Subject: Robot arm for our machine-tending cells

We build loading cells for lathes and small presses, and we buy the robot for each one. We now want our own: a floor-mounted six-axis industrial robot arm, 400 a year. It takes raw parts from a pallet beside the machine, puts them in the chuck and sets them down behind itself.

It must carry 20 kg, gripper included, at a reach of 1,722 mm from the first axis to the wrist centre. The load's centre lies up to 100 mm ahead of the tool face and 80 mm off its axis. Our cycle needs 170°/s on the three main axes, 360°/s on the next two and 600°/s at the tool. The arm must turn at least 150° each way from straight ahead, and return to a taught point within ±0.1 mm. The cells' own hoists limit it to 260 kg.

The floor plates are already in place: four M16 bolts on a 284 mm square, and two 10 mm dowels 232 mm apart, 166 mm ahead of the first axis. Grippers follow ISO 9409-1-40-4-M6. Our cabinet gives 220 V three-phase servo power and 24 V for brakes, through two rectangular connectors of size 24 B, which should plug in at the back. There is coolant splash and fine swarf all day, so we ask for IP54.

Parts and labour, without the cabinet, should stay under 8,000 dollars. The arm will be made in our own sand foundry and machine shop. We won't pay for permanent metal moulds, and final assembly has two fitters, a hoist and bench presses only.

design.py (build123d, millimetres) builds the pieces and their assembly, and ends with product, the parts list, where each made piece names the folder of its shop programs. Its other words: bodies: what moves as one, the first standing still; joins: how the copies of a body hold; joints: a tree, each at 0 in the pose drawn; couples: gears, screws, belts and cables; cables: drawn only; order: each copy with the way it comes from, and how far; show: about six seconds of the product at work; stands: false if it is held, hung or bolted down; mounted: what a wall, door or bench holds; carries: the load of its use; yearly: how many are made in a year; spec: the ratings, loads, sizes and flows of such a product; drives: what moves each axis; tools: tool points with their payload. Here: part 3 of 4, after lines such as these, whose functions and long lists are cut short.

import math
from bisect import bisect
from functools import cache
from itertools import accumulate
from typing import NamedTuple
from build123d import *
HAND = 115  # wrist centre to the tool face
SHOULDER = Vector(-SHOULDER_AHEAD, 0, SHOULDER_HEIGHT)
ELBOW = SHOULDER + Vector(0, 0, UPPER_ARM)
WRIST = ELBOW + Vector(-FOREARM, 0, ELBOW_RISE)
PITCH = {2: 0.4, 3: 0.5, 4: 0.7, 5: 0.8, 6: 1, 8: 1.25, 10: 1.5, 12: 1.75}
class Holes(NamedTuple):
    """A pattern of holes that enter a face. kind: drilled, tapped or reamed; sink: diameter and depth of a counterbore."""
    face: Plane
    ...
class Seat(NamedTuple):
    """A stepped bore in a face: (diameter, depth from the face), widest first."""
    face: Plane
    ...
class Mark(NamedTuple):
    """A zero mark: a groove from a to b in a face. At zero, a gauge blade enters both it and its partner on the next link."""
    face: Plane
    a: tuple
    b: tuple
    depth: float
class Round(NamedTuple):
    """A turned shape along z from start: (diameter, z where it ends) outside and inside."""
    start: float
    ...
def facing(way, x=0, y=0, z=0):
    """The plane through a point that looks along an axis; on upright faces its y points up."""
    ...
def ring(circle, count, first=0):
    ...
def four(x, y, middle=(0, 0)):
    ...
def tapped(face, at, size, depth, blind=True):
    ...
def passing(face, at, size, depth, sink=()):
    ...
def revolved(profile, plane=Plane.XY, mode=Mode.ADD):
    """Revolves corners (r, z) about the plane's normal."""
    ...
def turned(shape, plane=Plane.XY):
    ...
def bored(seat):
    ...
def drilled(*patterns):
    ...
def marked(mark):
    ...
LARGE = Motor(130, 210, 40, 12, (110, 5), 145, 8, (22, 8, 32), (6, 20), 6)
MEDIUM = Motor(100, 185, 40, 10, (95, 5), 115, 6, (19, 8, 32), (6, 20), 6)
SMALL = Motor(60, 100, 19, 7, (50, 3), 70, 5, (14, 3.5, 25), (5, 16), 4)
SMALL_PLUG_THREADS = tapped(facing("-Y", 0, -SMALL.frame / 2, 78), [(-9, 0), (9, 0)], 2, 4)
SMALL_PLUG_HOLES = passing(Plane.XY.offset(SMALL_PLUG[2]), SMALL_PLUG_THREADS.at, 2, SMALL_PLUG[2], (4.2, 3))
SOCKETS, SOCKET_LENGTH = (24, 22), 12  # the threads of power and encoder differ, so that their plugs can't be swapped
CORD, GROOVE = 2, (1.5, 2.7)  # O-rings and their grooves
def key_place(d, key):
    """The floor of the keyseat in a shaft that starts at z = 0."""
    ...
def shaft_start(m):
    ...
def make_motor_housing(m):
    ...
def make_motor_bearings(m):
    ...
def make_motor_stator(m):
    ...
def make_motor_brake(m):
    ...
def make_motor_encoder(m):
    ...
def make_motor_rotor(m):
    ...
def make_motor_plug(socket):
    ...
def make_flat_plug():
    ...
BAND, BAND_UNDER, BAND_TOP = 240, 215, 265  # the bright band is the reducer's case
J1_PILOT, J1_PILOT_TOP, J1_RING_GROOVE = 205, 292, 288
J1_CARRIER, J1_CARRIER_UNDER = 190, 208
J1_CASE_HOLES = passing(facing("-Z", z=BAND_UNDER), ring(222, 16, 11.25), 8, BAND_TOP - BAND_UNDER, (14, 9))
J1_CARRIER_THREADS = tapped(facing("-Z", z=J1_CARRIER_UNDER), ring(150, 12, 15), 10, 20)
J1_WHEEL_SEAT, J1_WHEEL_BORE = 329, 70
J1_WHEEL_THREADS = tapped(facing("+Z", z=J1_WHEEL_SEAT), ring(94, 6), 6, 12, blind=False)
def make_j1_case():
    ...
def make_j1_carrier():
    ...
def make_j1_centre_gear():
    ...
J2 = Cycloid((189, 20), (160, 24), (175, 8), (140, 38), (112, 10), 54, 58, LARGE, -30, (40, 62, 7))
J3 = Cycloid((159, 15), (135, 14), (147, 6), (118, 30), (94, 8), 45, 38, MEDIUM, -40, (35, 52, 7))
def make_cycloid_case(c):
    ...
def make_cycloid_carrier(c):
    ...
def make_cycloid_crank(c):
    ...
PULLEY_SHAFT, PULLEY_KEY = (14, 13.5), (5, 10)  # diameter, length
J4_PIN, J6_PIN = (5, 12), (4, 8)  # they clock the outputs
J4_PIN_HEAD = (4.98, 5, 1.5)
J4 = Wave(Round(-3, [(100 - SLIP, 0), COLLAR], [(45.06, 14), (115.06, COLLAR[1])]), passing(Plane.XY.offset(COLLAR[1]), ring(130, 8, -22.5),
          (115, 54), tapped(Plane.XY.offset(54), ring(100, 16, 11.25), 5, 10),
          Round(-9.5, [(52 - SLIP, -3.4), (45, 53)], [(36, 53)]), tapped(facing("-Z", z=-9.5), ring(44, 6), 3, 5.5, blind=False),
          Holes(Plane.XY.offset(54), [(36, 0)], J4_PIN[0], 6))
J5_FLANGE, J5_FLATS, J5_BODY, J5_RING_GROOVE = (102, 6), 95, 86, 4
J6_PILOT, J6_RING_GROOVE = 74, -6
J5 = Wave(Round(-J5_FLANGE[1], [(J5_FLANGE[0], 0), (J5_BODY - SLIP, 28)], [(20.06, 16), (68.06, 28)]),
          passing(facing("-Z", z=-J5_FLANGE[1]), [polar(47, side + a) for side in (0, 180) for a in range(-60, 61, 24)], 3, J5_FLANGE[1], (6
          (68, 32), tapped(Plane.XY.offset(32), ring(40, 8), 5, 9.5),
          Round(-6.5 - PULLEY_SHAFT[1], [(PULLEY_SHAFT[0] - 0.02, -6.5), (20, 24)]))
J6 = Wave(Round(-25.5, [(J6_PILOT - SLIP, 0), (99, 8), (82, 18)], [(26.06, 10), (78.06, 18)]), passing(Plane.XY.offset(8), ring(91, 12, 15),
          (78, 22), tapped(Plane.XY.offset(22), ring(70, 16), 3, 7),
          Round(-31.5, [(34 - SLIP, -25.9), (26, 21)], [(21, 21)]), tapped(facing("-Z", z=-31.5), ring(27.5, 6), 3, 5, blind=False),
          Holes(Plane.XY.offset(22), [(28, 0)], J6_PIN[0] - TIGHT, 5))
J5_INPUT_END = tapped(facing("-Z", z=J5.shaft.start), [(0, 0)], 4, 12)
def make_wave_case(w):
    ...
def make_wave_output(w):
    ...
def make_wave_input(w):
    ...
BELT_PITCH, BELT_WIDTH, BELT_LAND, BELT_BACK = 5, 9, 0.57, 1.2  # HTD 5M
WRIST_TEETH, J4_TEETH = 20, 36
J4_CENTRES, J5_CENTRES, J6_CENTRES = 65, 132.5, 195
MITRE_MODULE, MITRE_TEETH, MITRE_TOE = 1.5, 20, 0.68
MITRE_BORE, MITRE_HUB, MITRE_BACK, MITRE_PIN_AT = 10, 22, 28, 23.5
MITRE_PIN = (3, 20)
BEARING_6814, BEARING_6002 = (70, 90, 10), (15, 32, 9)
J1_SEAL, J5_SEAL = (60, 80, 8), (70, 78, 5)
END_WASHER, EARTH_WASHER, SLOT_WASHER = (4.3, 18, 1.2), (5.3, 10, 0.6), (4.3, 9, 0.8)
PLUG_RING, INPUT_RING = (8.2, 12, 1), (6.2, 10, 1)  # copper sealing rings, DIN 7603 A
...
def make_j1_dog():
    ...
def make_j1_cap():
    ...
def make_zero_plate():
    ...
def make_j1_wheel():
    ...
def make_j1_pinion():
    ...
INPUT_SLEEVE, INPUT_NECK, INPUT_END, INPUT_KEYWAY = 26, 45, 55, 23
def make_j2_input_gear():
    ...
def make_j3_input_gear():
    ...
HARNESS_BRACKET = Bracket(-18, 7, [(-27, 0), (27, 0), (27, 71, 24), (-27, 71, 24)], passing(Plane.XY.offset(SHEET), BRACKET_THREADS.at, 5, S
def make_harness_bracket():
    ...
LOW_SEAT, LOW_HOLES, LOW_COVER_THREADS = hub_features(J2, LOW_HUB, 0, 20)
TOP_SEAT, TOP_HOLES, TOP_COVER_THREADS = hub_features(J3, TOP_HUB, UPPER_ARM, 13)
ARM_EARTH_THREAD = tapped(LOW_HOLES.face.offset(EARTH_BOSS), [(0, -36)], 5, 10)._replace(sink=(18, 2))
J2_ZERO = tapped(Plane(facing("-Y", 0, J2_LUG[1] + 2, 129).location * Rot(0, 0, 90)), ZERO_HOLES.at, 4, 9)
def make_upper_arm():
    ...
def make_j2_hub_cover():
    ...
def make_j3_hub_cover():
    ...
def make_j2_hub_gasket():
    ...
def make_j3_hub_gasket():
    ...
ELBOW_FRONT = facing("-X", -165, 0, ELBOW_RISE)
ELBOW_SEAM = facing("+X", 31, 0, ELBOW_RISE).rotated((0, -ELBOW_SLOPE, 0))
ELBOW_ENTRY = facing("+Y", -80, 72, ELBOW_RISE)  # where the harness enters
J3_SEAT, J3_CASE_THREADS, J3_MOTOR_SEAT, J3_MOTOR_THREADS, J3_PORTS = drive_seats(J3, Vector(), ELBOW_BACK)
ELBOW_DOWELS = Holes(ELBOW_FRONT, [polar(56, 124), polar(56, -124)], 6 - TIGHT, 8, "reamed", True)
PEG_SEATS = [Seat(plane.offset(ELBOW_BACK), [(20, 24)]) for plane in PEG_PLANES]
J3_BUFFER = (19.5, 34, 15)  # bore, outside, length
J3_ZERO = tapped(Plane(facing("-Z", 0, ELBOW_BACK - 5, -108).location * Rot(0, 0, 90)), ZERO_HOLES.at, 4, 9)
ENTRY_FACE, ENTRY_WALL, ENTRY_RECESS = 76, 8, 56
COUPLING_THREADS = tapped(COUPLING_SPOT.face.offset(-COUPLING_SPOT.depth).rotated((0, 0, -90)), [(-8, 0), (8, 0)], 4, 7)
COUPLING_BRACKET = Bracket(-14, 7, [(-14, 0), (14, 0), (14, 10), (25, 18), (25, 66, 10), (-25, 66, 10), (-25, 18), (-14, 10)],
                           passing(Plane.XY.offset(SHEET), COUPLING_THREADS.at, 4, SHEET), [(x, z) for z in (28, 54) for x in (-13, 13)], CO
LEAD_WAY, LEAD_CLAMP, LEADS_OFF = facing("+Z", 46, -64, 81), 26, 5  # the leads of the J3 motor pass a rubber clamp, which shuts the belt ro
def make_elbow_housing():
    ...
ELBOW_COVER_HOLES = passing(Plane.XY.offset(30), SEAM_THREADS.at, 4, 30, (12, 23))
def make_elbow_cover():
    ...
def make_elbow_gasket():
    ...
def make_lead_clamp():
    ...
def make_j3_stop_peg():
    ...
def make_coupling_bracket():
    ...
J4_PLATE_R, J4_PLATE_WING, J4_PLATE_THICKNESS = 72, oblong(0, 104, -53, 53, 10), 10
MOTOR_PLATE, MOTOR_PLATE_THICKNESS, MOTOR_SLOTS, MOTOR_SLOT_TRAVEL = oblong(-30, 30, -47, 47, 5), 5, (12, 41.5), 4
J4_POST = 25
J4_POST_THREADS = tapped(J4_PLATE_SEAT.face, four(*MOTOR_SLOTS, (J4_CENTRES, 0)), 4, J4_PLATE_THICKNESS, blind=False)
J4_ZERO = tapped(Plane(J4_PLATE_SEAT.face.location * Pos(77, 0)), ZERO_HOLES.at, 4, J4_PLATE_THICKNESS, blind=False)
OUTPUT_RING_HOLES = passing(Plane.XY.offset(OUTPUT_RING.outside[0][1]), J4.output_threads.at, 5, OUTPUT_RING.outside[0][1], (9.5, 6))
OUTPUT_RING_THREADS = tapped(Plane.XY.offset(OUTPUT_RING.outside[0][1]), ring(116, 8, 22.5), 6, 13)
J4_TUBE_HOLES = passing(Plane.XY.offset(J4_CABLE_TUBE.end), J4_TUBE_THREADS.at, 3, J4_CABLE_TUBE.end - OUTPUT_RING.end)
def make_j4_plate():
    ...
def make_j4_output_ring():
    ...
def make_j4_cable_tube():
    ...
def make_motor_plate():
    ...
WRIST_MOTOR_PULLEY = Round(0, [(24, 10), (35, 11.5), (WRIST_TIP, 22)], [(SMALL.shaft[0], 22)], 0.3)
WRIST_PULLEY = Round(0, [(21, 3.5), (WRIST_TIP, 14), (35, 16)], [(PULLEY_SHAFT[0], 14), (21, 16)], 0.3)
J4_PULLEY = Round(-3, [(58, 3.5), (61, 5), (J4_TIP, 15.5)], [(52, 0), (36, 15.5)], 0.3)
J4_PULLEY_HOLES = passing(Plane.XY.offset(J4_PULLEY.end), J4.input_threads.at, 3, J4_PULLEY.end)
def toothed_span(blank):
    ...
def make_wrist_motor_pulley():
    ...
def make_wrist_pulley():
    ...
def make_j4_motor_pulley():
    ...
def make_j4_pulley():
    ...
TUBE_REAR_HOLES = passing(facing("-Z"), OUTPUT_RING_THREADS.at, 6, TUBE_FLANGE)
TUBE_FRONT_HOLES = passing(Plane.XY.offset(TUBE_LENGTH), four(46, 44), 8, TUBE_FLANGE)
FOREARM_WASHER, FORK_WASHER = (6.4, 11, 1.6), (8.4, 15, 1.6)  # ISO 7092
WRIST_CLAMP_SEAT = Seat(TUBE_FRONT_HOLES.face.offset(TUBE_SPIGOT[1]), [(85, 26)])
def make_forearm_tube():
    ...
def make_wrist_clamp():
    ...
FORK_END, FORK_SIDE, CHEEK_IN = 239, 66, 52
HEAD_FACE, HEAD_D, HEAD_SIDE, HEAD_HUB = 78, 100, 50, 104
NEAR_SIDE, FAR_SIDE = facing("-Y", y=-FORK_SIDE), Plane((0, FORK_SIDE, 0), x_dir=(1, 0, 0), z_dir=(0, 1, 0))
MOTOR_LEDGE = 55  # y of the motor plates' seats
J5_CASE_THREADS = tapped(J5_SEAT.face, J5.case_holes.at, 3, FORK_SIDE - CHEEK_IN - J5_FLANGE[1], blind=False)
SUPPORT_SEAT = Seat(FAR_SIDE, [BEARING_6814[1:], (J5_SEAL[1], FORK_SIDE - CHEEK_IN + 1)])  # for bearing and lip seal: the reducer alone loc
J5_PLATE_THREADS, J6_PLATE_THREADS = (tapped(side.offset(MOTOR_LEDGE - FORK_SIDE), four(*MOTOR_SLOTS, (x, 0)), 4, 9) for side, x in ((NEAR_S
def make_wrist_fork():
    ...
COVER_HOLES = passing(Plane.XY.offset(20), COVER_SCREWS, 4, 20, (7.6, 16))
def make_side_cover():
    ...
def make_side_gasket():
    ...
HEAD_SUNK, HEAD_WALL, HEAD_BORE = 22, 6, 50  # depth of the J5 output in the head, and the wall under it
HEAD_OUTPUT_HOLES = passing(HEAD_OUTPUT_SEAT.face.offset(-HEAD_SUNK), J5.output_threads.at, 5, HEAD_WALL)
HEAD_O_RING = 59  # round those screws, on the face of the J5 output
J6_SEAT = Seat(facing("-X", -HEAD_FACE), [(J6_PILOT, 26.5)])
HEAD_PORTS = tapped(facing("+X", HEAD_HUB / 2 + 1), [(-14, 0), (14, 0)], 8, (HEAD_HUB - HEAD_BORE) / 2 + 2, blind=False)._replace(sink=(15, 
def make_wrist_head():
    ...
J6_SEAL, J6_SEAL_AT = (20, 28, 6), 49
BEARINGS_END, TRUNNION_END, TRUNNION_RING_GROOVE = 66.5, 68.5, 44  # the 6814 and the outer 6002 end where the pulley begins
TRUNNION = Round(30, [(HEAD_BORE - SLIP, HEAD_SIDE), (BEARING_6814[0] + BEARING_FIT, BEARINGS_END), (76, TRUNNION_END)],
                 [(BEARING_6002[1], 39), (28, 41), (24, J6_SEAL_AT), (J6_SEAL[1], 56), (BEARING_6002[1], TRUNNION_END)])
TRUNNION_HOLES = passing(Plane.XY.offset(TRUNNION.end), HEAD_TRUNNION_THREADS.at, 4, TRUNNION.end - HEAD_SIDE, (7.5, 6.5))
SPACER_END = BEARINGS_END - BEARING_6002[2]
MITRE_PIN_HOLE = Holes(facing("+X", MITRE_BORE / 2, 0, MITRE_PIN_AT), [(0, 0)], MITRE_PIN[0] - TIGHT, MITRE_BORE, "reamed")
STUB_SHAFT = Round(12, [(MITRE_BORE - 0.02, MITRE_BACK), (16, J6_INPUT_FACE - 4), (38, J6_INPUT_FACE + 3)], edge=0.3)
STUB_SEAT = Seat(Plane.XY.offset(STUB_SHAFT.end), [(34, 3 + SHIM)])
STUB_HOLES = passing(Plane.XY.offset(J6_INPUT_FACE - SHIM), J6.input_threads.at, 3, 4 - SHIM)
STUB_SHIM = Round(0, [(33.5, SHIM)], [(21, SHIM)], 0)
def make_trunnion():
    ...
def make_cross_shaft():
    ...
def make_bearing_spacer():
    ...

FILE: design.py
def make_stub_shim():
    with BuildPart() as shim:
        turned(STUB_SHIM)
        drilled(passing(Plane.XY.offset(SHIM), STUB_HOLES.at, 3, SHIM))
    return shim.part


def make_stub_shaft():
    with BuildPart() as shaft:
        turned(STUB_SHAFT)
        bored(STUB_SEAT)
        drilled(STUB_HOLES, MITRE_PIN_HOLE)
    return shaft.part


# Tool flange, ISO 9409-1-40-4-M6: origin on the J6 output
TOOL_FACE = HAND - HEAD_FACE - J6.output[1]
TOOL_FLANGE = Round(-10, [(89, 8), (50, TOOL_FACE)], edge=1)
TOOL_SKIRT = Seat(facing("-Z", z=TOOL_FLANGE.start), [(84, 7), (J6.output[0], 10)])
TOOL_FLANGE_DOWEL = Holes(facing("-Z"), J6.dowel.at, J6_PIN[0], 3.5, "reamed", True)
TOOL_MARK = Mark(TOOL_SKIRT.face, (-48, 0), (-41, 0), 5)
TOOL_RECESS = Seat(Plane.XY.offset(TOOL_FACE), [(25, 6)])
TOOL_FLANGE_HOLES = passing(Plane.XY.offset(8), J6.output_threads.at, 3, 8, (6, 3.2))
TOOL_THREADS = tapped(TOOL_RECESS.face, ring(40, 4, 45), 6, 9)
TOOL_DOWEL = Holes(TOOL_RECESS.face, [(0, 20)], 6, 7, "reamed", True)


def make_tool_flange():
    with BuildPart() as flange:
        turned(TOOL_FLANGE)
        bored(TOOL_SKIRT)
        bored(TOOL_RECESS)
        marked(TOOL_MARK)
        drilled(TOOL_FLANGE_HOLES, TOOL_FLANGE_DOWEL, TOOL_THREADS, TOOL_DOWEL)
    return flange.part


# ---------------------------------------------------------------- Where the pieces sit
def flipped(z=0, x=0, y=0):
    return facing("-Z", x, y, z).location


def lifted(z):
    return Pos(0, 0, z)


X, Y, Z = Vector(1, 0, 0), Vector(0, 1, 0), Vector(0, 0, 1)
AT_ARM, AT_ELBOW, AT_WRIST = Pos(SHOULDER), Pos(ELBOW), Pos(WRIST)
AT_PLATE = BOX_FACE.offset(GASKET_FITTED).location
AT_FLANGE_GASKETS = [AT_PLATE * Pos(x, y, PLATE_THICKNESS) for x, y in CONNECTORS_AT]
AT_CONNECTORS = [at * lifted(GASKET_FITTED) for at in AT_FLANGE_GASKETS]
AT_BOARD = AT_PLATE * flipped(-BOARD_POST, *BOARD_AT)
AT_EARTHS = [at * lifted(EARTH_WASHER[2]) for at in (AT_PLATE * flipped(0, *EARTH_THREAD.at[0]) * Rot(0, 0, 180), AT_ARM * ARM_EARTH_THREAD.seats()[0], BASE_EARTH_THREAD.seats()[0] * Rot(0, 0, 135))]
AT_PORTS = BASE_PORT.seats() + DRUM_PORT.seats() + LEVEL_PORT.seats() + J2_PORTS.seats() + [AT_ELBOW * at for at in J3_PORTS.seats()] + [AT_WRIST * at for at in HEAD_PORTS.seats()]

AT_STOP_BLOCK = STOP_SEAT.face.offset(-STOP_SEAT.steps[0][1]).location
AT_DOG = lifted(BAND_TOP) * DOG_THREADS.face.location
AT_CLIP = CLIP_THREAD.seats()[0]
AT_CAP = J1_SEAL_SEAT.face.location
AT_CABLE_TUBE = CABLE_TUBE_THREADS.face.location
AT_J1_WHEEL = Rot(0, 0, J1_MOTOR_BEARING) * lifted(J1_WHEEL_SEAT)
AT_BRACKET = BRACKET_THREADS.face.location * Rot(0, 0, 180)
AT_J2, AT_J3 = AT_ARM * facing("+Y", y=J2.seat).location, AT_ELBOW * facing("+Y", y=J3.seat).location
AT_HUB_GASKETS = [AT_ARM * h.face.location for h in (LOW_COVER_THREADS, TOP_COVER_THREADS)]
AT_HUB_COVERS = [at * lifted(GASKET_FITTED) for at in AT_HUB_GASKETS]
AT_SWIVELS = [at * lifted(SHEET) for at in AT_HUB_COVERS]
AT_GLANDS = [facing("+Y", *(AT_BRACKET * HARNESS_BRACKET.outer.seats()[0]).position).location, AT_ELBOW * ELBOW_ENTRY.location]
AT_GLAND_NUTS = [at * flipped(-wall) for at, wall in zip(AT_GLANDS + AT_SWIVELS, (SHEET, ENTRY_WALL, SHEET, SHEET))]
AT_GROMMETS = [AT_GLANDS[0] * lifted(GLAND.start) * Rot(0, 0, 180), AT_GLANDS[1] * flipped(GLAND.start + CLAMP_THICKNESS)]
BRACKET_END, ENTRY_END, LOW_END, TOP_END = ((at * lifted(CONDUIT_SEAT)).position for at in AT_GLANDS + AT_SWIVELS)
J2_LOOP = 265  # y of the conduit behind the shoulder
J2_CONDUIT = conduit_path([BRACKET_END, *[(end.X, J2_LOOP, end.Z) for end in (BRACKET_END, LOW_END)], LOW_END], 60)
J3_CONDUIT = conduit_path([TOP_END, TOP_END + Y * 68, ELBOW + (24, 205, 112), ENTRY_END + Y * 83, ENTRY_END], 50)
AT_PEGS = [AT_ELBOW * seat.face.location for seat in PEG_SEATS]
AT_COUPLING_BRACKET = AT_ELBOW * COUPLING_THREADS.face.location
AT_COUPLINGS = [AT_COUPLING_BRACKET * at * flipped(-SHEET) for at in COUPLING_BRACKET.outer.seats()]
AT_SEAM = AT_ELBOW * ELBOW_SEAM.location
AT_J4_PLATE = AT_ELBOW * ELBOW_FRONT.location
AT_J4 = AT_J4_PLATE * lifted(J4_PLATE_THICKNESS)
AT_J4_PULLEY = AT_J4 * flipped(J4.shaft.start)
AT_OUTPUT_RING = AT_J4 * lifted(J4.output[1])
AT_TUBE = AT_OUTPUT_RING * OUTPUT_RING_THREADS.face.location
AT_WRIST_CLAMP = AT_TUBE * WRIST_CLAMP_SEAT.face.offset(-WRIST_CLAMP_SEAT.steps[0][1]).location
AT_SIDES = [AT_WRIST * side.location for side in (NEAR_SIDE, FAR_SIDE)]
AT_J5 = AT_WRIST * J5_CASE_THREADS.face.location * flipped()
AT_TRUNNION = AT_WRIST * facing("+Y").location
AT_STUB = AT_WRIST * facing("-X").location * Rot(0, 0, 180 / MITRE_TEETH)
AT_J6 = AT_WRIST * J6_SEAT.face.location
AT_TOOL = AT_J6 * lifted(J6.output[1])
AT_WRIST_PULLEYS = [AT_J5 * flipped(J5.shaft.outside[0][1]), AT_TRUNNION * lifted(BEARINGS_END)]
AT_ZERO_PLATES = [AT_ARM * J2_ZERO.face.location, AT_ELBOW * J3_ZERO.face.location, AT_J4_PLATE * J4_ZERO.face.location]
AT_6814 = [lifted(GEAR_ROOM_TOP), AT_TRUNNION * lifted(BEARINGS_END - BEARING_6814[2])]
AT_6002 = [AT_TRUNNION * lifted(z) for z in (TRUNNION.start, SPACER_END)]

MOTORS = [LARGE, LARGE, MEDIUM, SMALL, SMALL, SMALL]
AT_MOTORS = [J1_MOTOR_SEAT.face.location, J2_MOTOR_SEAT.face.location, AT_ELBOW * J3_MOTOR_SEAT.face.location,
             AT_J4_PLATE * flipped(-J4_POST - MOTOR_PLATE_THICKNESS, J4_CENTRES),
             AT_WRIST * facing("+Y", J5_CENTRES, -MOTOR_LEDGE).location, AT_WRIST * facing("-Y", J6_CENTRES, MOTOR_LEDGE).location]
ROTOR_TURNS = [J1_MOTOR_BEARING + 180 / J1_PINION_TEETH, 0, 0, 0, 180 / WRIST_TEETH, 0]  # so that the teeth mesh
AT_ROTORS = [at * Rot(0, 0, turn) for at, turn in zip(AT_MOTORS, ROTOR_TURNS)]
AT_SHAFTS = [at * shaft_start(m) for at, m in zip(AT_ROTORS, MOTORS)]
PLUG_TURNS = [215, -55, -55]
AT_PLUGS = [[at * m.sockets[k].location * Rot(0, 0, turn) for at, m, turn in zip(AT_MOTORS, MOTORS, PLUG_TURNS)] for k in (0, 1)]
AT_FLAT_PLUGS = [at * SMALL_PLUG_THREADS.face.location for at in AT_MOTORS[3:]]
AT_SLOTS = [AT_MOTORS[3] * Pos(x, y) for x, y in four(*MOTOR_SLOTS)] + [AT_WRIST * at for h in (J5_PLATE_THREADS, J6_PLATE_THREADS) for at in h.seats(MOTOR_PLATE_THICKNESS)]
AT_MOTOR_PLATES = [at * flipped() for at in AT_MOTORS[3:]]
AT_END_WASHERS = [at * lifted(WRIST_MOTOR_PULLEY.end) for at in AT_SHAFTS[3:]] + [at * lifted(WRIST_PULLEY.inside[0][1]) for at in AT_WRIST_PULLEYS]
AT_PINION_WASHER = AT_SHAFTS[0] * lifted(J1_PINION.inside[0][1])
WRIST_BELT_PLANE = BEARINGS_END + sum(toothed_span(WRIST_PULLEY)) / 2 - FORK_SIDE


def heads(places, holes, lift=0):
    return [at * seat for at in (places if isinstance(places, list) else [places]) for seat in holes.seats(lift)]


def heads_behind(at, holes, lift=0):
    return [seat * flipped(-holes.depth - lift) for seat in heads(at, holes)]


def motor_heads(k):
    return [AT_MOTORS[k] * Pos(x, y, MOTORS[k].flange) for x, y in MOTORS[k].bolts]


# name: size, length, places. Those that screw into aluminium or bear on it are tightened as class 8.8.
# All are of class 12.9 with zinc flake, and all but plugs and earth screws are set with threadlocker, which their names don't say
SCREWS = {
    "J1 tube screw": (4, 12, heads(AT_CABLE_TUBE, CABLE_TUBE_HOLES)),
    "Clip screw": (6, 12, CLIP_THREAD.seats(CLIP[1])),
    "J1 carrier screw": (10, 40, DECK_HOLES.seats()),
    "Connector plate screw": (5, 14, BOX_THREADS.seats(GASKET_FITTED + PLATE_THICKNESS)),
    "Connector screw": (4, 10, heads(AT_PLATE, CONNECTOR_THREADS, GASKET_FITTED + CONNECTOR_FLANGE[2])),
    "Board screw": (3, 6, [AT_BOARD * Pos(x, y, BOARD[2]) for x, y in BOARD_HOLES]),
    "Earth screw": (5, 8, [at * lifted(LUG[0] + EARTH_WASHER[2]) for at in AT_EARTHS]),
    "Grease plug": (8, 10, [at * lifted(PLUG_RING[2]) for at in AT_PORTS]),
    "J1 case screw": (8, 70, J1_CASE_HOLES.seats()),
    "J1 wheel screw": (6, 20, heads(AT_J1_WHEEL, J1_WHEEL_HOLES)),
    "J1 dog screw": (6, 16, heads(AT_DOG, DOG_HOLES)),
    "J1 cap screw": (4, 10, heads(AT_CAP, CAP_HOLES)),
    "Zero plate screw": (4, 10, heads(AT_ZERO_PLATES, ZERO_HOLES)),
    "J1 pinion screw": (6, 16, [AT_PINION_WASHER * lifted(PINION_WASHER[2])]),
    "Large motor screw": (8, 25, motor_heads(0) + motor_heads(1)),
    "Bracket screw": (5, 10, BRACKET_THREADS.seats(SHEET)),
    "Input gear screw": (6, 40, [at * lifted(INPUT_END + INPUT_RING[2]) for at in AT_SHAFTS[1:3]]),
    "J2 case screw": (8, 35, J2_CASE_THREADS.seats(J2.flange[1])),
    "J2 output screw": (10, 35, heads(AT_ARM, LOW_HOLES)),
    "J3 output screw": (8, 25, heads(AT_ARM, TOP_HOLES)),
    "Hub cover screw": (4, 10, heads(AT_ARM, LOW_COVER_THREADS, GASKET_FITTED + SHEET) + heads(AT_ARM, TOP_COVER_THREADS, GASKET_FITTED + SHEET)),
    "J3 case screw": (6, 30, heads(AT_ELBOW, J3_CASE_THREADS, J3.flange[1])),
    "Medium motor screw": (6, 20, motor_heads(2)),
    "Coupling bracket screw": (4, 8, heads(AT_COUPLING_BRACKET, COUPLING_BRACKET.foot)),
    "Elbow cover screw": (4, 14, heads(AT_SEAM * lifted(GASKET_FITTED), ELBOW_COVER_HOLES)),
    "J4 plate screw": (6, 60, heads(AT_J4, J4.case_holes)[2:]),
    "J4 case screw": (6, 50, heads(AT_J4, J4.case_holes)[:2]),
    "J4 pulley screw": (3, 20, heads(AT_J4_PULLEY, J4_PULLEY_HOLES)),
    "J4 output screw": (5, 20, heads(AT_OUTPUT_RING, OUTPUT_RING_HOLES)),
    "Small motor screw": (5, 12, motor_heads(3) + motor_heads(4) + motor_heads(5)),
    "Motor plate screw": (4, 12, [at * lifted(SLOT_WASHER[2]) for at in AT_SLOTS]),
    "Flat plug screw": (2, 6, heads(AT_FLAT_PLUGS, SMALL_PLUG_HOLES)),
    "J4 tube screw": (3, 8, heads(AT_OUTPUT_RING, J4_TUBE_HOLES)),
    "Forearm screw": (6, 20, heads_behind(AT_TUBE, TUBE_REAR_HOLES, FOREARM_WASHER[2])),
    "Fork screw": (8, 25, heads_behind(AT_TUBE, TUBE_FRONT_HOLES, FORK_WASHER[2])),
    "J5 case screw": (3, 10, heads(AT_J5, J5.case_holes)),
    "J5 output screw": (5, 14, heads_behind(AT_WRIST, HEAD_OUTPUT_HOLES)),
    "Trunnion screw": (4, 20, heads(AT_TRUNNION, TRUNNION_HOLES)),
    "Stub shaft screw": (3, 8, heads_behind(AT_STUB, STUB_HOLES)),
    "J6 case screw": (3, 16, heads(AT_J6, J6.case_holes)),
    "Tool flange screw": (3, 10, heads(AT_TOOL, TOOL_FLANGE_HOLES)),
    "Side cover screw": (4, 12, heads([at * lifted(GASKET_FITTED) for at in AT_SIDES], COVER_HOLES)),
}
BUTTON_SCREW = (4, 10, 7.6, 2.2)  # ISO 7380: size, length, head, its height


def make_button_screw():
    size, length, head, high = BUTTON_SCREW
    with BuildPart() as screw:
        revolved([(0, -length), (size / 2, -length), (size / 2, 0), (head / 2, 0), (head / 2, 0.4), (0.33 * head, high, 2), (0, high)])
        with BuildSketch(Plane.XY.offset(high)):
            RegularPolygon(1.25, 6, major_radius=False)
        extrude(amount=-1.4, mode=Mode.SUBTRACT)
    return screw.part


def make_set_screw(size, length):
    with BuildPart() as screw:
        revolved([(0, -length), (0.4 * size, -length), (size / 2, 0.1 * size - length), (size / 2, 0), (0, 0)])
        with BuildSketch():
            RegularPolygon(size / 4, 6, major_radius=False)
        extrude(amount=-0.6 * size, mode=Mode.SUBTRACT)
    return screw.part


def each(places, piece):
    return [at * piece for at in places]


def screws(name):
    size, length, places = SCREWS[name]
    return each(places, make_cap_screw(size, length))


def keys(places, diameters, key):
    return each([at * key_place(d, key).location for at, d in zip(places, diameters)], make_key(key))


if __name__ == "__main__":
    assembly = Compound(children=[
        Pos() * make_base(),  # Base-1
        AT_CABLE_TUBE * make_j1_cable_tube(),  # J1 cable tube-1
        AT_STOP_BLOCK * make_j1_stop_block(),  # J1 stop block-1
        AT_STOP_BLOCK * lifted(STOP_BLOCK.outside[0][1]) * make_washer(*J1_BUFFER),  # J1 buffer-1
        STOP_THREAD.face.location * make_set_screw(*STOP_SCREW),  # J1 stop screw-1
        BOX_FACE.location * make_connector_gasket(),  # Connector gasket-1
        AT_PLATE * make_connector_plate(),  # Connector plate-1
        *each(AT_FLANGE_GASKETS, make_flange_gasket()),  # Flange gasket
        AT_CONNECTORS[0] * make_connector(True),  # Main connector-1
        AT_CONNECTORS[1] * make_connector(False),  # Signal connector-1
        *each(heads_behind(AT_PLATE, BOARD_THREADS), make_standoff(3, BOARD_POST, 6)),  # Board standoff
        AT_BOARD * make_battery_board(),  # Battery board-1
        *each(AT_EARTHS, make_earth_lug()),  # Earth lug
        *each([at * lifted(z) for at in AT_EARTHS for z in (-EARTH_WASHER[2], LUG[0])], make_washer(*EARTH_WASHER)),  # Earth lock washer
        *each(AT_PORTS, make_washer(*PLUG_RING)),  # Plug sealing ring
        AT_CABLE_TUBE * lifted(CORD / 2 - GROOVE[0]) * make_o_ring(TUBE_O_RING),  # J1 tube O-ring-1
        lifted(J1_CARRIER_UNDER + CORD / 2 - GROOVE[0]) * make_o_ring(CARRIER_O_RING),  # J1 carrier O-ring-1
        FLOOR_PLATE_THREADS.face.location * make_floor_gasket(),  # Floor gasket-1
        FLOOR_PLATE_THREADS.face.offset(GASKET_FITTED).location * make_floor_plate(),  # Floor plate-1
        *each(FLOOR_PLATE_THREADS.seats(GASKET_FITTED + SHEET), make_button_screw()),  # Floor plate screw
        AT_CLIP * make_harness_clip(),  # Harness clip-1
        AT_CAP * make_j1_cap(),  # J1 cap-1
        AT_CAP * lifted(CAP.end - CLAMP_THICKNESS) * make_harness_clamp(),  # Harness clamp-1
        Pos() * make_j1_carrier(),  # J1 reducer carrier-1
        Pos() * make_j1_case(),  # J1 reducer case-1
        Rot(0, 0, J1_MOTOR_BEARING) * make_j1_centre_gear(),  # J1 reducer centre gear-1
        lifted(J1_RING_GROOVE) * make_o_ring(J1_PILOT),  # J1 O-ring-1
        AT_J1_WHEEL * make_j1_wheel(),  # J1 gear wheel-1
        lifted(BAND_TOP) * make_j1_ring(),  # J1 ring-1
        AT_DOG * make_j1_dog(),  # J1 dog-1
        *each(AT_ZERO_PLATES, make_zero_plate()),  # Zero plate
        Pos() * make_turret(),  # Turret-1
        *each([h.face.location for h in J2_BUFFER_THREADS], make_round(J2_BUFFER)),  # J2 buffer
        *each(AT_6814, make_bearing_ring(BEARING_6814, True)),  # Bearing 6814 outer ring
        *each(AT_6814, make_bearing_ring(BEARING_6814, False)),  # Bearing 6814 inner ring
        flipped(PAD_TOP) * make_lip_seal(J1_SEAL),  # J1 lip seal-1
        AT_SHAFTS[0] * make_j1_pinion(),  # J1 pinion-1
        AT_PINION_WASHER * make_washer(*PINION_WASHER),  # Pinion washer-1
        AT_BRACKET * make_harness_bracket(),  # Harness bracket-1
        *each(AT_GLANDS, make_fitting(GLAND)),  # Conduit gland
        *each(AT_SWIVELS, make_fitting(SWIVEL_BODY)),  # Conduit swivel body
        *each(AT_SWIVELS, make_round(SWIVEL_SLEEVE)),  # Conduit swivel sleeve
        *each(AT_GLAND_NUTS, make_locknut(GLAND_THREAD[0], GLAND_FLATS, GLAND_NUT)),  # Gland nut
        AT_GROMMETS[0] * make_grommet(EARTH_LEAD),  # Grommet-1
        Pos() * make_conduit(J2_CONDUIT),  # J2 conduit-1
        Pos() * make_conduit(J3_CONDUIT),  # J3 conduit-1
        *each(AT_MOTORS[:2], make_motor_housing(LARGE)),  # Large motor housing
        *each(AT_MOTORS[:2], make_motor_stator(LARGE)),  # Large motor stator
        *each(AT_MOTORS[:2], make_motor_bearings(LARGE)),  # Large motor bearings
        *each(AT_MOTORS[:2], make_motor_brake(LARGE)),  # Large motor brake
        *each(AT_MOTORS[:2], make_motor_encoder(LARGE)),  # Large motor encoder
        *each(AT_ROTORS[:2], make_motor_rotor(LARGE)),  # Large motor rotor
        *each([at * lifted(-LARGE.pilot[1] / 2) for at in AT_MOTORS[:2]], make_o_ring(LARGE.pilot[0])),  # Large pilot O-ring
        *keys(AT_SHAFTS[:3], [m.shaft[0] for m in MOTORS], LARGE.key),  # Gear key
        *each(AT_PLUGS[0], make_motor_plug(SOCKETS[0])),  # Cable plug
        *each(AT_PLUGS[1], make_motor_plug(SOCKETS[1])),  # Encoder plug
        AT_MOTORS[1] * flipped(J2.seal[2] - J2_MOTOR_SEAT.steps[1][1]) * make_lip_seal(J2.seal),  # J2 lip seal-1
        AT_SHAFTS[1] * make_j2_input_gear(),  # J2 input gear-1
        *each([at * lifted(INPUT_END) for at in AT_SHAFTS[1:3]], make_washer(*INPUT_RING)),  # Input sealing ring
        AT_J2 * make_cycloid_case(J2),  # J2 reducer case-1
        AT_J2 * make_cycloid_carrier(J2),  # J2 reducer carrier-1
        *each([AT_J2 * at for at in J2.cranks], make_cycloid_crank(J2)),  # J2 reducer crank gear
        AT_J2 * lifted(-J2.pilot[1] / 2) * make_o_ring(J2.pilot[0]),  # J2 O-ring-1
        AT_ARM * make_upper_arm(),  # Upper arm-1
        AT_HUB_GASKETS[0] * make_j2_hub_gasket(),  # J2 hub gasket-1
        AT_HUB_GASKETS[1] * make_j3_hub_gasket(),  # J3 hub gasket-1
        AT_HUB_COVERS[0] * make_j2_hub_cover(),  # J2 hub cover-1
        AT_HUB_COVERS[1] * make_j3_hub_cover(),  # J3 hub cover-1
        AT_J3 * make_cycloid_case(J3),  # J3 reducer case-1
        AT_J3 * make_cycloid_carrier(J3),  # J3 reducer carrier-1
        *each([AT_J3 * at for at in J3.cranks], make_cycloid_crank(J3)),  # J3 reducer crank gear
        AT_J3 * lifted(-J3.pilot[1] / 2) * make_o_ring(J3.pilot[0]),  # J3 O-ring-1
        AT_ELBOW * make_elbow_housing(),  # Elbow housing-1
        AT_SEAM * make_elbow_gasket(),  # Elbow gasket-1
        AT_SEAM * lifted(GASKET_FITTED) * make_elbow_cover(),  # Elbow cover-1
        AT_GROMMETS[1] * make_grommet(EARTH_LEAD - 1),  # Elbow grommet-1
        AT_COUPLING_BRACKET * make_coupling_bracket(),  # Coupling bracket-1
        *each(AT_COUPLINGS, make_round(COUPLING_SOCKET)),  # Coupling socket
        *each(AT_COUPLINGS, make_locknut(COUPLING_THREAD[0], COUPLING_FLATS, COUPLING_NUT)),  # Coupling nut
        *each(AT_COUPLINGS, make_coupling_plug()),  # Coupling plug
        *each(AT_PEGS, make_j3_stop_peg()),  # J3 stop peg
        *each(AT_PEGS, make_washer(*J3_BUFFER)),  # J3 buffer
        AT_ELBOW * LEAD_WAY.location * make_lead_clamp(),  # Lead clamp-1
        AT_MOTORS[2] * flipped(J3.seal[2] - J3_MOTOR_SEAT.steps[1][1]) * make_lip_seal(J3.seal),  # J3 lip seal-1
        AT_SHAFTS[2] * make_j3_input_gear(),  # J3 input gear-1
        AT_MOTORS[2] * make_motor_housing(MEDIUM),  # Medium motor housing-1
        AT_MOTORS[2] * make_motor_stator(MEDIUM),  # Medium motor stator-1
        AT_MOTORS[2] * make_motor_bearings(MEDIUM),  # Medium motor bearings-1
        AT_MOTORS[2] * make_motor_brake(MEDIUM),  # Medium motor brake-1
        AT_MOTORS[2] * make_motor_encoder(MEDIUM),  # Medium motor encoder-1
        AT_ROTORS[2] * make_motor_rotor(MEDIUM),  # Medium motor rotor-1
        AT_MOTORS[2] * lifted(-MEDIUM.pilot[1] / 2) * make_o_ring(MEDIUM.pilot[0]),  # Medium pilot O-ring-1
        *each(heads(AT_ELBOW, ELBOW_DOWELS, -ELBOW_DOWELS.depth), make_pin(6, 16)),  # J4 dowel
        AT_J4_PLATE * make_j4_plate(),  # J4 plate-1
        AT_J4 * make_wave_case(J4),  # J4 reducer case-1
        AT_J4 * make_wave_output(J4),  # J4 reducer output-1
        AT_J4 * make_wave_input(J4),  # J4 reducer input-1
        AT_J4_PULLEY * make_j4_pulley(),  # J4 pulley-1
        AT_J4_PULLEY * lifted(sum(toothed_span(J4_PULLEY)) / 2) * make_belt(J4_TEETH, J4_CENTRES),  # J4 belt-1
        AT_SHAFTS[3] * make_j4_motor_pulley(),  # J4 drive pulley-1
        *each(heads_behind(AT_J4_PLATE, J4_POST_THREADS), make_standoff(4, J4_POST, 8)),  # J4 standoff

        *each(AT_MOTOR_PLATES, make_motor_plate()),  # Motor plate
        *each(AT_SLOTS, make_washer(*SLOT_WASHER)),  # Motor plate washer
        *each(AT_FLAT_PLUGS, make_flat_plug()),  # Flat cable plug
        *each(AT_MOTORS[3:], make_motor_housing(SMALL)),  # Small motor housing
        *each(AT_MOTORS[3:], make_motor_stator(SMALL)),  # Small motor stator
        *each(AT_MOTORS[3:], make_motor_bearings(SMALL)),  # Small motor bearings
        *each(AT_MOTORS[3:], make_motor_brake(SMALL)),  # Small motor brake
        *each(AT_MOTORS[3:], make_motor_encoder(SMALL)),  # Small motor encoder
        *each(AT_ROTORS[3:], make_motor_rotor(SMALL)),  # Small motor rotor
        *keys(AT_SHAFTS[3:], [SMALL.shaft[0]] * 3, SMALL.key),  # Drive pulley key
        *each(AT_END_WASHERS, make_washer(*END_WASHER)),  # Pulley washer
        *each([at * lifted(END_WASHER[2]) for at in AT_END_WASHERS], make_button_screw()),  # Pulley screw
        AT_OUTPUT_RING * make_j4_output_ring(),  # J4 output ring-1
        *each(heads(AT_J4, J4.dowel, -J4_PIN_HEAD[1]), make_diamond_pin(*J4_PIN, *J4_PIN_HEAD)),  # J4 output pin
        AT_OUTPUT_RING * make_j4_cable_tube(),  # J4 cable tube-1
        AT_TUBE * make_forearm_tube(),  # Forearm tube-1
        *each(heads_behind(AT_TUBE, TUBE_REAR_HOLES), make_washer(*FOREARM_WASHER)),  # Forearm washer
        *each(heads_behind(AT_TUBE, TUBE_FRONT_HOLES), make_washer(*FORK_WASHER)),  # Fork washer
        AT_WRIST_CLAMP * make_wrist_clamp(),  # Wrist clamp-1
        AT_WRIST * make_wrist_fork(),  # Wrist fork-1
        *each(AT_SIDES, make_side_gasket()),  # Side gasket
        *each([at * lifted(GASKET_FITTED) for at in AT_SIDES], make_side_cover()),  # Side cover
        *each(AT_SHAFTS[4:], make_wrist_motor_pulley()),  # Wrist drive pulley
        *each(AT_WRIST_PULLEYS, make_wrist_pulley()),  # Wrist pulley
        *keys(AT_WRIST_PULLEYS, [PULLEY_SHAFT[0]] * 2, PULLEY_KEY),  # Wrist pulley key
        AT_SIDES[0] * lifted(WRIST_BELT_PLANE) * make_belt(WRIST_TEETH, J5_CENTRES),  # J5 belt-1
        AT_SIDES[1] * lifted(WRIST_BELT_PLANE) * make_belt(WRIST_TEETH, J6_CENTRES),  # J6 belt-1
        AT_J5 * make_wave_case(J5),  # J5 reducer case-1
        AT_J5 * make_wave_output(J5),  # J5 reducer output-1
        AT_J5 * make_wave_input(J5),  # J5 reducer input-1
        AT_J5 * lifted(J5_RING_GROOVE) * make_o_ring(J5_BODY),  # J5 O-ring-1
        AT_SIDES[1] * flipped(-SUPPORT_SEAT.steps[0][1]) * make_lip_seal(J5_SEAL),  # J5 lip seal-1
        AT_WRIST * make_wrist_head(),  # Wrist head-1
        AT_WRIST * HEAD_OUTPUT_HOLES.face.location * lifted(CORD / 2 - GROOVE[0]) * make_o_ring(HEAD_O_RING),  # J5 output O-ring-1
        AT_TRUNNION * make_trunnion(),  # Trunnion-1
        AT_TRUNNION * lifted(TRUNNION_RING_GROOVE) * make_o_ring(HEAD_BORE),  # Trunnion O-ring-1
        *each(AT_6002, make_bearing_ring(BEARING_6002, True)),  # Bearing 6002 outer ring
        *each(AT_6002, make_bearing_ring(BEARING_6002, False)),  # Bearing 6002 inner ring
        AT_TRUNNION * make_cross_shaft(),  # Cross shaft-1
        AT_TRUNNION * make_bearing_spacer(),  # Bearing spacer-1
        AT_TRUNNION * lifted(TRUNNION.start - SHIM) * make_washer(*CROSS_SHIM),  # Cross shaft shim-1
        AT_TRUNNION * flipped(J6_SEAL_AT + J6_SEAL[2]) * make_lip_seal(J6_SEAL),  # J6 lip seal-1
        AT_TRUNNION * lifted(SPACER_END - WAVE_WASHER[3]) * make_wave_washer(),  # Wave washer-1
        AT_STUB * make_stub_shaft(),  # Stub shaft-1
        AT_STUB * STUB_HOLES.face.location * make_stub_shim(),  # Stub shim-1
        *each([AT_TRUNNION, AT_STUB], make_mitre_gear()),  # Mitre gear
        *each([at * facing("+X", -MITRE_PIN[1] / 2, 0, MITRE_PIN_AT).location for at in (AT_TRUNNION, AT_STUB)], make_pin(*MITRE_PIN)),  # Mitre pin
        AT_J6 * make_wave_case(J6),  # J6 reducer case-1
        AT_J6 * lifted(J6_RING_GROOVE) * make_o_ring(J6_PILOT),  # J6 O-ring-1
        AT_J6 * make_wave_output(J6),  # J6 reducer output-1
        AT_STUB * lifted(HEAD_FACE) * make_wave_input(J6),  # J6 reducer input-1
        AT_TOOL * make_tool_flange(),  # Tool flange-1
        *each(heads(AT_J6, J6.dowel, -J6.dowel.depth), make_pin(*J6_PIN)),  # J6 output pin
        *screws("J1 tube screw"),  # J1 tube screw
        *screws("Clip screw"),  # Clip screw
        *screws("J1 cap screw"),  # J1 cap screw
        *screws("J1 carrier screw"),  # J1 carrier screw
        *screws("Connector plate screw"),  # Connector plate screw
        *screws("Connector screw"),  # Connector screw
        *screws("Board screw"),  # Board screw
        *screws("Earth screw"),  # Earth screw
        *screws("Grease plug"),  # Grease plug
        *screws("J1 case screw"),  # J1 case screw
        *screws("J1 wheel screw"),  # J1 wheel screw
        *screws("J1 dog screw"),  # J1 dog screw
        *screws("Zero plate screw"),  # Zero plate screw
        *screws("J1 pinion screw"),  # J1 pinion screw
        *screws("Large motor screw"),  # Large motor screw
        *screws("Bracket screw"),  # Bracket screw
        *screws("Input gear screw"),  # Input gear screw
        *screws("J2 case screw"),  # J2 case screw
        *screws("J2 output screw"),  # J2 output screw
        *screws("J3 output screw"),  # J3 output screw
        *screws("Hub cover screw"),  # Hub cover screw
        *screws("J3 case screw"),  # J3 case screw
        *screws("Medium motor screw"),  # Medium motor screw
        *screws("Coupling bracket screw"),  # Coupling bracket screw
        *screws("Elbow cover screw"),  # Elbow cover screw
        *screws("J4 plate screw"),  # J4 plate screw
        *screws("J4 case screw"),  # J4 case screw
        *screws("J4 pulley screw"),  # J4 pulley screw
        *screws("J4 output screw"),  # J4 output screw
        *screws("Small motor screw"),  # Small motor screw
        *screws("Motor plate screw"),  # Motor plate screw
        *screws("Flat plug screw"),  # Flat plug screw
        *screws("J4 tube screw"),  # J4 tube screw
        *screws("Forearm screw"),  # Forearm screw
        *screws("Fork screw"),  # Fork screw
        *screws("J5 case screw"),  # J5 case screw
        *screws("J5 output screw"),  # J5 output screw
        *screws("Trunnion screw"),  # Trunnion screw
        *screws("Stub shaft screw"),  # Stub shaft screw
        *screws("J6 case screw"),  # J6 case screw
        *screws("Tool flange screw"),  # Tool flange screw
        *screws("Side cover screw"),  # Side cover screw
    ])


# ---------------------------------------------------------------- Pieces
WHITE, BLACK, BRIGHT = "#f1f1ef paint", "#1c1c1e paint", "bright steel"
# Elbow housing, Forearm tube, Wrist fork and Wrist head are heat treated to T6 before they are machined.
IRON, CAST_ALU, ALU, GEAR_STEEL, C45, MILD = "ductile iron", "aluminium A356", "aluminium 6061-T6", "case-hardening steel 16MnCr5", "steel C45", "mild steel S235"
SHAFT_STEEL = "alloy steel 42CrMo4"
MOTOR_PARTS = {"housing": (0.3, "aluminium", BLACK), "stator": (0.33, "copper", "copper"), "bearings": (0.03, "steel", BRIGHT), "brake": (0.12, "steel", "grey steel"),
               "encoder": (0.02, "aluminium", "green plastic"), "rotor": (0.2, "steel", BRIGHT)}  # share of the motor's mass


def made(folder, material, finish):
    return {"folder": folder, "material": material, "finish": finish}


def bought(name, material, finish, grams, *holes):
    threads = [t for h in holes for t in (h.threads() if isinstance(h, Holes) else h)]
    return {"bought": name, "material": material, "finish": finish, "grams": grams} | ({"threads": threads} if threads else {})


def thread(male, d, pitch, plane, low, high):
    return {"male": male, "d": d, "pitch": pitch, "from": list(plane.offset(low).origin), "to": list(plane.offset(high).origin)}


def standoff(size, length, stud, grams):
    return bought(f"hexagon standoff M{size} x {length}, male and female", "steel", "zinc steel", grams,
                  [thread(True, size, PITCH[size], Plane.XY, 0, -stud), thread(False, size, PITCH[size], Plane.XY, length, length - 2 * size)])


def motor_pieces(size, m, name, grams):
    threads = {"rotor": m.end_thread, "housing": SMALL_PLUG_THREADS if m is SMALL else [thread(True, d, 1, s, 0, SOCKET_LENGTH) for d, s in zip(SOCKETS, m.sockets)]}
    return {f"{size} motor {part}": bought(name, material, finish, round(share * grams), threads.get(part, [])) for part, (share, material, finish) in MOTOR_PARTS.items()}


def cycloid_pieces(axis, c, name, grams):
    return {f"{axis} reducer case": bought(name, "alloy steel", "blackened steel", round(0.25 * grams)),
            f"{axis} reducer carrier": bought(name, "alloy steel", BRIGHT, round(0.69 * grams), c.output_threads),
            f"{axis} reducer crank gear": bought(name, "alloy steel", "grey steel", round(0.02 * grams))}


def wave_pieces(axis, w, name, grams, finish, output=BRIGHT):
    return {f"{axis} reducer case": bought(name, "alloy steel", finish, round(0.69 * grams)),
            f"{axis} reducer output": bought(name, "bearing steel", output, round(0.25 * grams), w.output_threads),
            f"{axis} reducer input": bought(name, "alloy steel", BRIGHT, round(0.06 * grams), w.input_threads or J5_INPUT_END)}


J1_REDUCER = "cycloidal reducer, hollow, size 100C, 36.75 to 1, 980 N m"
SEALED_6814, SEALED_6002 = "deep groove ball bearing 6814-2RS C3, 70 x 90 x 10", "deep groove ball bearing 6002-2RS C3, 15 x 32 x 9"
SWIVEL = "swivel fitting M40 x 1.5 for corrugated conduit NW 29, push-in, with seals, IP66"
PIECES = {
    "Base": made("base", IRON, WHITE),
    "J1 cable tube": made("j1_cable_tube", C45, "blackened steel"),
    "J1 stop block": made("j1_stop_block", SHAFT_STEEL, WHITE),
    "Harness clamp": made("harness_clamp", "rubber NBR", "black rubber"),
    "J1 cap": made("j1_cap", ALU, WHITE),
    "Floor plate": made("floor_plate", MILD, WHITE),
    "Elbow gasket": made("elbow_gasket", "rubber NBR", "light grey rubber"),
    "Connector gasket": made("connector_gasket", "rubber NBR", "black rubber"),
    "Floor gasket": made("floor_gasket", "rubber NBR", "black rubber"),
    "Connector plate": made("connector_plate", MILD, WHITE),
    "Battery board": made("battery_board", "FR4", "green plastic"),
    "J1 gear wheel": made("j1_wheel", GEAR_STEEL, "grey steel"),
    "J1 pinion": made("j1_pinion", GEAR_STEEL, "grey steel"),
    "J1 ring": made("j1_ring", C45, WHITE),
    "J1 dog": made("j1_dog", SHAFT_STEEL, WHITE),
    "Zero plate": made("zero_plate", "stainless steel 304", "stainless steel"),
    "Turret": made("turret", IRON, WHITE),
    "Harness bracket": made("harness_bracket", MILD, WHITE),
    "J2 input gear": made("j2_input_gear", GEAR_STEEL, "grey steel"),
    "Upper arm": made("upper_arm", IRON, WHITE),
    "J2 hub cover": made("j2_hub_cover", MILD, WHITE),
    "J3 hub cover": made("j3_hub_cover", MILD, WHITE),
    "J2 hub gasket": made("j2_hub_gasket", "rubber NBR", "light grey rubber"),
    "J3 hub gasket": made("j3_hub_gasket", "rubber NBR", "light grey rubber"),
    "J3 input gear": made("j3_input_gear", GEAR_STEEL, "grey steel"),
    "Elbow housing": made("elbow_housing", CAST_ALU, WHITE),
    "Elbow cover": made("elbow_cover", CAST_ALU, WHITE),
    "J3 stop peg": made("j3_stop_peg", SHAFT_STEEL, "blackened steel"),
    "Lead clamp": made("lead_clamp", "rubber NBR", "black rubber"),
    "Coupling bracket": made("coupling_bracket", MILD, "zinc steel"),
    "J4 plate": made("j4_plate", C45, WHITE),
    "J4 pulley": made("j4_pulley", ALU, "aluminium"),
    "J4 drive pulley": made("j4_motor_pulley", ALU, "aluminium"),
    "Motor plate": made("motor_plate", MILD, "zinc steel"),
    "J4 output ring": made("j4_output_ring", ALU, WHITE),
    "J4 cable tube": made("j4_cable_tube", "acetal (POM)", "white plastic"),
    "Forearm tube": made("forearm_tube", CAST_ALU, WHITE),
    "Wrist clamp": made("wrist_clamp", "rubber NBR", "black rubber"),
    "Wrist fork": made("wrist_fork", CAST_ALU, WHITE),
    "Side gasket": made("side_gasket", "rubber NBR", "light grey rubber"),
    "Side cover": made("side_cover", CAST_ALU, WHITE),
    "Wrist drive pulley": made("wrist_motor_pulley", ALU, "aluminium"),
    "Wrist pulley": made("wrist_pulley", ALU, "aluminium"),
    "Wrist head": made("wrist_head", CAST_ALU, WHITE),
    "Trunnion": made("trunnion", C45, "blackened steel"),
    "Cross shaft": made("cross_shaft", SHAFT_STEEL, BRIGHT),
    "Bearing spacer": made("bearing_spacer", C45, "blackened steel"),
    "Stub shaft": made("stub_shaft", SHAFT_STEEL, BRIGHT),
    "Stub shim": made("stub_shim", "stainless steel 304", "stainless steel"),
    "Tool flange": made("tool_flange", SHAFT_STEEL, "blackened steel"),
    **motor_pieces("Large", LARGE, "AC servo motor, 130 frame, 220 V 3 kW, 11.5 N m at 2500 rpm, 4500 at most, with short sealed shaft, 24 V brake of 8 to 10 N m, absolute encoder and thermal protector", 12500),
    **motor_pieces("Medium", MEDIUM, "AC servo motor, 100 frame, 220 V 1.5 kW, 4.9 N m at 3000 rpm, 5000 at most, with short sealed shaft, 24 V brake of 4 to 6 N m, absolute encoder and thermal protector", 6500),
    **motor_pieces("Small", SMALL, "AC servo motor, 60 frame, 220 V 400 W, 1.27 N m at 3000 rpm, 6000 at most, with 24 V brake, absolute encoder and thermal protector", 1500),
    "J1 reducer case": bought(J1_REDUCER, "alloy steel", BRIGHT, 6000),
    "J1 reducer carrier": bought(J1_REDUCER, "alloy steel", "grey steel", 13500, J1_CARRIER_THREADS),
    "J1 reducer centre gear": bought(J1_REDUCER, "alloy steel", BRIGHT, 1600, J1_WHEEL_THREADS),
    **cycloid_pieces("J2", J2, "cycloidal reducer, size 100N, 121 to 1, 1000 N m", 13900),
    **cycloid_pieces("J3", J3, "cycloidal reducer, size 42N, 101 to 1, 412 N m", 6300),
    **wave_pieces("J4", J4, "strain wave reducer, sealed hollow unit 32, 80 to 1, 118 N m, bore 36, output bearing for a moment of 580 N m", 3300, BRIGHT, "blackened steel"),
    **wave_pieces("J5", J5, "strain wave reducer, sealed short unit 25 with input shaft, 80 to 1, 63 N m", 1500, "grey steel"),
    **wave_pieces("J6", J6, "strain wave reducer, sealed unit 20 with wide output, 50 to 1, 25 N m", 1400, BRIGHT),
    "Bearing 6814 outer ring": bought(SEALED_6814, "bearing steel", "ground steel", 90),
    "Bearing 6814 inner ring": bought(SEALED_6814, "bearing steel", "ground steel", 45),
    "Bearing 6002 outer ring": bought(SEALED_6002, "bearing steel", "ground steel", 20),
    "Bearing 6002 inner ring": bought(SEALED_6002, "bearing steel", "ground steel", 10),
    "Wave washer": bought("wave washer for a ball bearing of 32, 26.5 x 31.5 x 0.3, 3 high when free, 50 N at 1.5", "spring steel", "blackened steel", 0.5) | {"flexible": True},
    "Cross shaft shim": bought("shim ring DIN 988 15 x 21 x 0.5", "steel", BRIGHT, 0.7),
    "Mitre gear": bought("stock ground zerol mitre bevel gear, module 1.5, 20 teeth, bore 10, teeth hardened, hub reamed for a cross pin of 3", "alloy steel", "grey steel", 40),
    "Mitre pin": {"bought": "ISO2338 3x20"},
    "J4 dowel": {"bought": "ISO2338 6x16"},
    "J4 output pin": bought("straight locating pin {} m6 x {} with a diamond head {} x {}, lands {} wide, hardened and ground".format(*J4_PIN, *J4_PIN_HEAD), "steel", BRIGHT, 1.6),
    "J6 output pin": {"bought": "ISO2338 {}x{}".format(*J6_PIN)},
    "J1 stop screw": {"bought": "ISO4026 M{}x{}".format(*STOP_SCREW)},
    "J1 buffer": bought("polyurethane buffer bush 25 x 15 for a pin of 18, 95 Shore A", "TPU", "white rubber", 4),
    "J2 buffer": bought("polyurethane stop buffer 25 x 10 with a bonded stud M6 x 12, 95 Shore A", "TPU", "white rubber", 14, [thread(True, J2_BUFFER_STUD, PITCH[J2_BUFFER_STUD], Plane.XY, 0, J2_BUFFER.start)]),
    "J3 buffer": bought("polyurethane buffer bush 34 x 15 for a pin of 20, 95 Shore A", "TPU", "white rubber", 11),
    **{f"{axis} belt": bought(f"timing belt HTD 5M, 9 wide, endless, {2 * centres + teeth * BELT_PITCH:g} long", "rubber", "black rubber", 12) | {"flexible": True}
       for axis, teeth, centres in (("J4", J4_TEETH, J4_CENTRES), ("J5", WRIST_TEETH, J5_CENTRES), ("J6", WRIST_TEETH, J6_CENTRES))},
    **{f"{axis} lip seal": bought("rotary shaft seal {} x {} x {}, type A, nbr".format(*size), "rubber", "black rubber", grams)
       for axis, size, grams in (("J1", J1_SEAL, 25), ("J2", J2.seal, 25), ("J3", J3.seal, 25), ("J5", J5_SEAL, 9), ("J6", J6_SEAL, 4))},
    **{f"{name} O-ring": {"bought": f"ORING {pilot - 2 * GROOVE[0]:g}x{CORD}"}
       for name, pilot in (("J1", J1_PILOT), ("J2", J2.pilot[0]), ("J3", J3.pilot[0]), ("Large pilot", LARGE.pilot[0]), ("Medium pilot", MEDIUM.pilot[0]), ("J1 tube", TUBE_O_RING), ("J1 carrier", CARRIER_O_RING),
                           ("J5", J5_BODY), ("J5 output", HEAD_O_RING), ("Trunnion", HEAD_BORE), ("J6", J6_PILOT))},
    **{name: bought(f"parallel key DIN6885 A {w} x {w} x {length}, steel C45", "steel", BRIGHT, round(w * w * length / 135, 1))
       for name, (w, length) in (("Gear key", LARGE.key), ("Drive pulley key", SMALL.key), ("Wrist pulley key", PULLEY_KEY))},
    "Main connector": bought("heavy-duty connector, size 24 B, bulkhead housing with two levers, male insert of 46 crimp contacts and earth, 500 V 16 A", "aluminium", "light grey paint", 420),
    "Signal connector": bought("heavy-duty connector, size 24 B, bulkhead housing with two levers and coding pins, female insert of 64 crimp contacts, 250 V 10 A", "aluminium", "light grey paint", 420),
    "Flange gasket": bought("flange gasket for a bulkhead housing of size 24 B, nbr", "rubber", "black rubber", 2),
    "Cable plug": bought("angled servo cable plug, keyed, with M24 coupling nut, 500 V 30 A", "aluminium", BLACK, 45, [thread(False, SOCKETS[0], 1, Plane.XY, 0, SOCKET_LENGTH)]),
    "Encoder plug": bought("angled encoder cable plug, keyed, with M22 coupling nut, 10 poles, 50 V 3 A", "aluminium", BLACK, 45, [thread(False, SOCKETS[1], 1, Plane.XY, 0, SOCKET_LENGTH)]),
    "Coupling socket": bought("hybrid servo panel socket M16 for power, brake and encoder, with a different key position for each axis, 630 V 15 A", "brass", "nickel", 35, [thread(True, *COUPLING_THREAD, Plane.XY, -SHEET, COUPLING_SOCKET.end)]),
    "Coupling nut": bought("panel nut M16 x 1", "brass", "nickel", 3, [thread(False, *COUPLING_THREAD, Plane.XY, 0, COUPLING_NUT)]),
    "Coupling plug": bought("hybrid servo cable plug M16 for power, brake and encoder, with a different key position for each axis, 630 V 15 A", "brass", "nickel", 35, [thread(False, *COUPLING_THREAD, Plane.XY, COUPLING_PLUG.start, COUPLING_SOCKET.end)]),
    "Flat cable plug": bought("flat servo cable plug, keyed, for power, brake and encoder, 250 V 10 A", "PA6", "black plastic", 5),
    "Earth lug": bought("earth ring terminal M5, 4 mm2", "copper", "tin", 2),
    "Grommet": bought("split multi-hole sealing insert for a gland M40, nine holes of 4 to 8", "rubber", "black rubber", 4),
    "Elbow grommet": bought("split multi-hole sealing insert for a gland M40, eight holes of 5 to 8", "rubber", "black rubber", 4),
    "Conduit gland": bought("cable gland M40 x 1.5 for corrugated conduit NW 29, push-in, with seals and strain relief, IP66", "PA6", "black plastic", 30, [thread(True, *GLAND_THREAD, Plane.XY, 0, GLAND.start)]),
    "Conduit swivel body": bought(SWIVEL, "PA6", "black plastic", 15, [thread(True, *GLAND_THREAD, Plane.XY, 0, SWIVEL_BODY.start)]),
    "Conduit swivel sleeve": bought(SWIVEL, "PA6", "black plastic", 15),
    "Gland nut": bought("gland locknut M40 x 1.5", "brass", "nickel", 24, [thread(False, *GLAND_THREAD, Plane.XY, 0, GLAND_NUT)]),
    **{f"{axis} conduit": bought(f"corrugated robot conduit NW 29, cut to {path.length:.0f} long", "PA6", "black plastic", round(0.14 * path.length)) for axis, path in (("J2", J2_CONDUIT), ("J3", J3_CONDUIT))},
    "Harness clip": bought("rubber-lined cable clip DIN 3016, 32 x 15", "steel", "zinc steel", 20),
    "Forearm washer": bought("small washer ISO 7092 6.4 x 11 x 1.6, 300 HV", "steel", "zinc steel", 0.8),
    "Fork washer": bought("small washer ISO 7092 8.4 x 15 x 1.6, 300 HV", "steel", "zinc steel", 1.5),
    "Board standoff": standoff(3, BOARD_POST, 6, 2),
    "J4 standoff": standoff(4, J4_POST, 8, 8),
    "Pinion washer": bought("shaft end washer GB/T 892, 6.6 x 32 x 5", "steel", "blackened steel", 30),
    "Pulley washer": bought("shaft end washer 4.3 x 18 x 1.2, hardened to 45 HRC", "alloy steel", "blackened steel", 2),
    "Motor plate washer": {"bought": "ISO7089 M4"},
    "Plug sealing ring": bought("flat sealing ring DIN 7603 8 x 12 x 1, copper, for M8", "copper", "copper", 0.5),
    "Input sealing ring": bought("flat sealing ring DIN 7603 6 x 10 x 1, copper, for M6", "copper", "copper", 0.4),
    "Earth lock washer": bought("toothed lock washer DIN 6798 A 5.3", "steel", "zinc steel", 0.3),
    **{name: {"bought": "ISO7380 M{}x{}".format(*BUTTON_SCREW)} for name in ("Pulley screw", "Floor plate screw")},
    **{name: {"bought": f"ISO4762 M{size}x{length}", "finish": "zinc steel"} for name, (size, length, _) in SCREWS.items()},
}


# ---------------------------------------------------------------- Bodies and joints
def one(*names, k=1):
    return [f"{name}-{k}" for name in names]


def some(name, first, last):
    return [f"{name}-{k}" for k in range(first, last + 1)]


def every(*names):
    return [copy for name in names for copy in some(name, 1, len(SCREWS[name][2]))]


def motor_case(size, k):
    return [f"{size} motor {part}-{k}" for part in MOTOR_PARTS if part != "rotor"]


def hinge(name, on, at, axis, moves=None, travel=None):
    return {"name": name, "type": "hinge", "on": on, "moves": moves or name, "at": list(at), "axis": list(axis)} | ({"range": list(travel)} if travel else {})


BODIES = {
    "base": one("Base"),
    "turret": one("Turret", "J1 reducer case", "J1 O-ring", "J1 ring", "J1 dog", "Bearing 6814 outer ring", "J1 lip seal", "J2 lip seal", "J2 reducer case", "J2 O-ring")
    + one("J1 cap", "Harness clamp", "Harness bracket", "Conduit gland", "Gland nut", "Grommet", "J2 conduit", "Conduit swivel sleeve") + some("J2 buffer", 1, 2)
    + motor_case("Large", 1) + motor_case("Large", 2) + some("Large pilot O-ring", 1, 2) + some("Cable plug", 1, 2) + some("Encoder plug", 1, 2) + some("Grease plug", 2, 5) + some("Plug sealing ring", 2, 5)
    + every("J1 case screw", "J1 dog screw", "J1 cap screw", "Large motor screw", "Bracket screw", "J2 case screw"),
    "J1 wheel": one("J1 reducer centre gear", "J1 gear wheel", "Bearing 6814 inner ring") + every("J1 wheel screw"),
    "J1 rotor": one("Large motor rotor", "J1 pinion", "Gear key", "Pinion washer", "J1 pinion screw"),
    "J2 rotor": one("Large motor rotor", "Gear key", k=2) + one("J2 input gear", "Input sealing ring", "Input gear screw"),
    "upper arm": one("Upper arm", "J2 reducer carrier", "J3 reducer carrier", "J2 hub cover", "J3 hub cover", "J2 hub gasket", "J3 hub gasket", "Zero plate") + some("Zero plate screw", 1, 2)
    + some("Conduit swivel body", 1, 2) + some("Gland nut", 3, 4)
    + one("Earth lug", "Earth screw", k=2) + some("Earth lock washer", 3, 4) + every("J2 output screw", "J3 output screw", "Hub cover screw"),
    **{f"{axis} crank {k}": [f"{axis} reducer crank gear-{k}"] for axis in ("J2", "J3") for k in (1, 2, 3)},
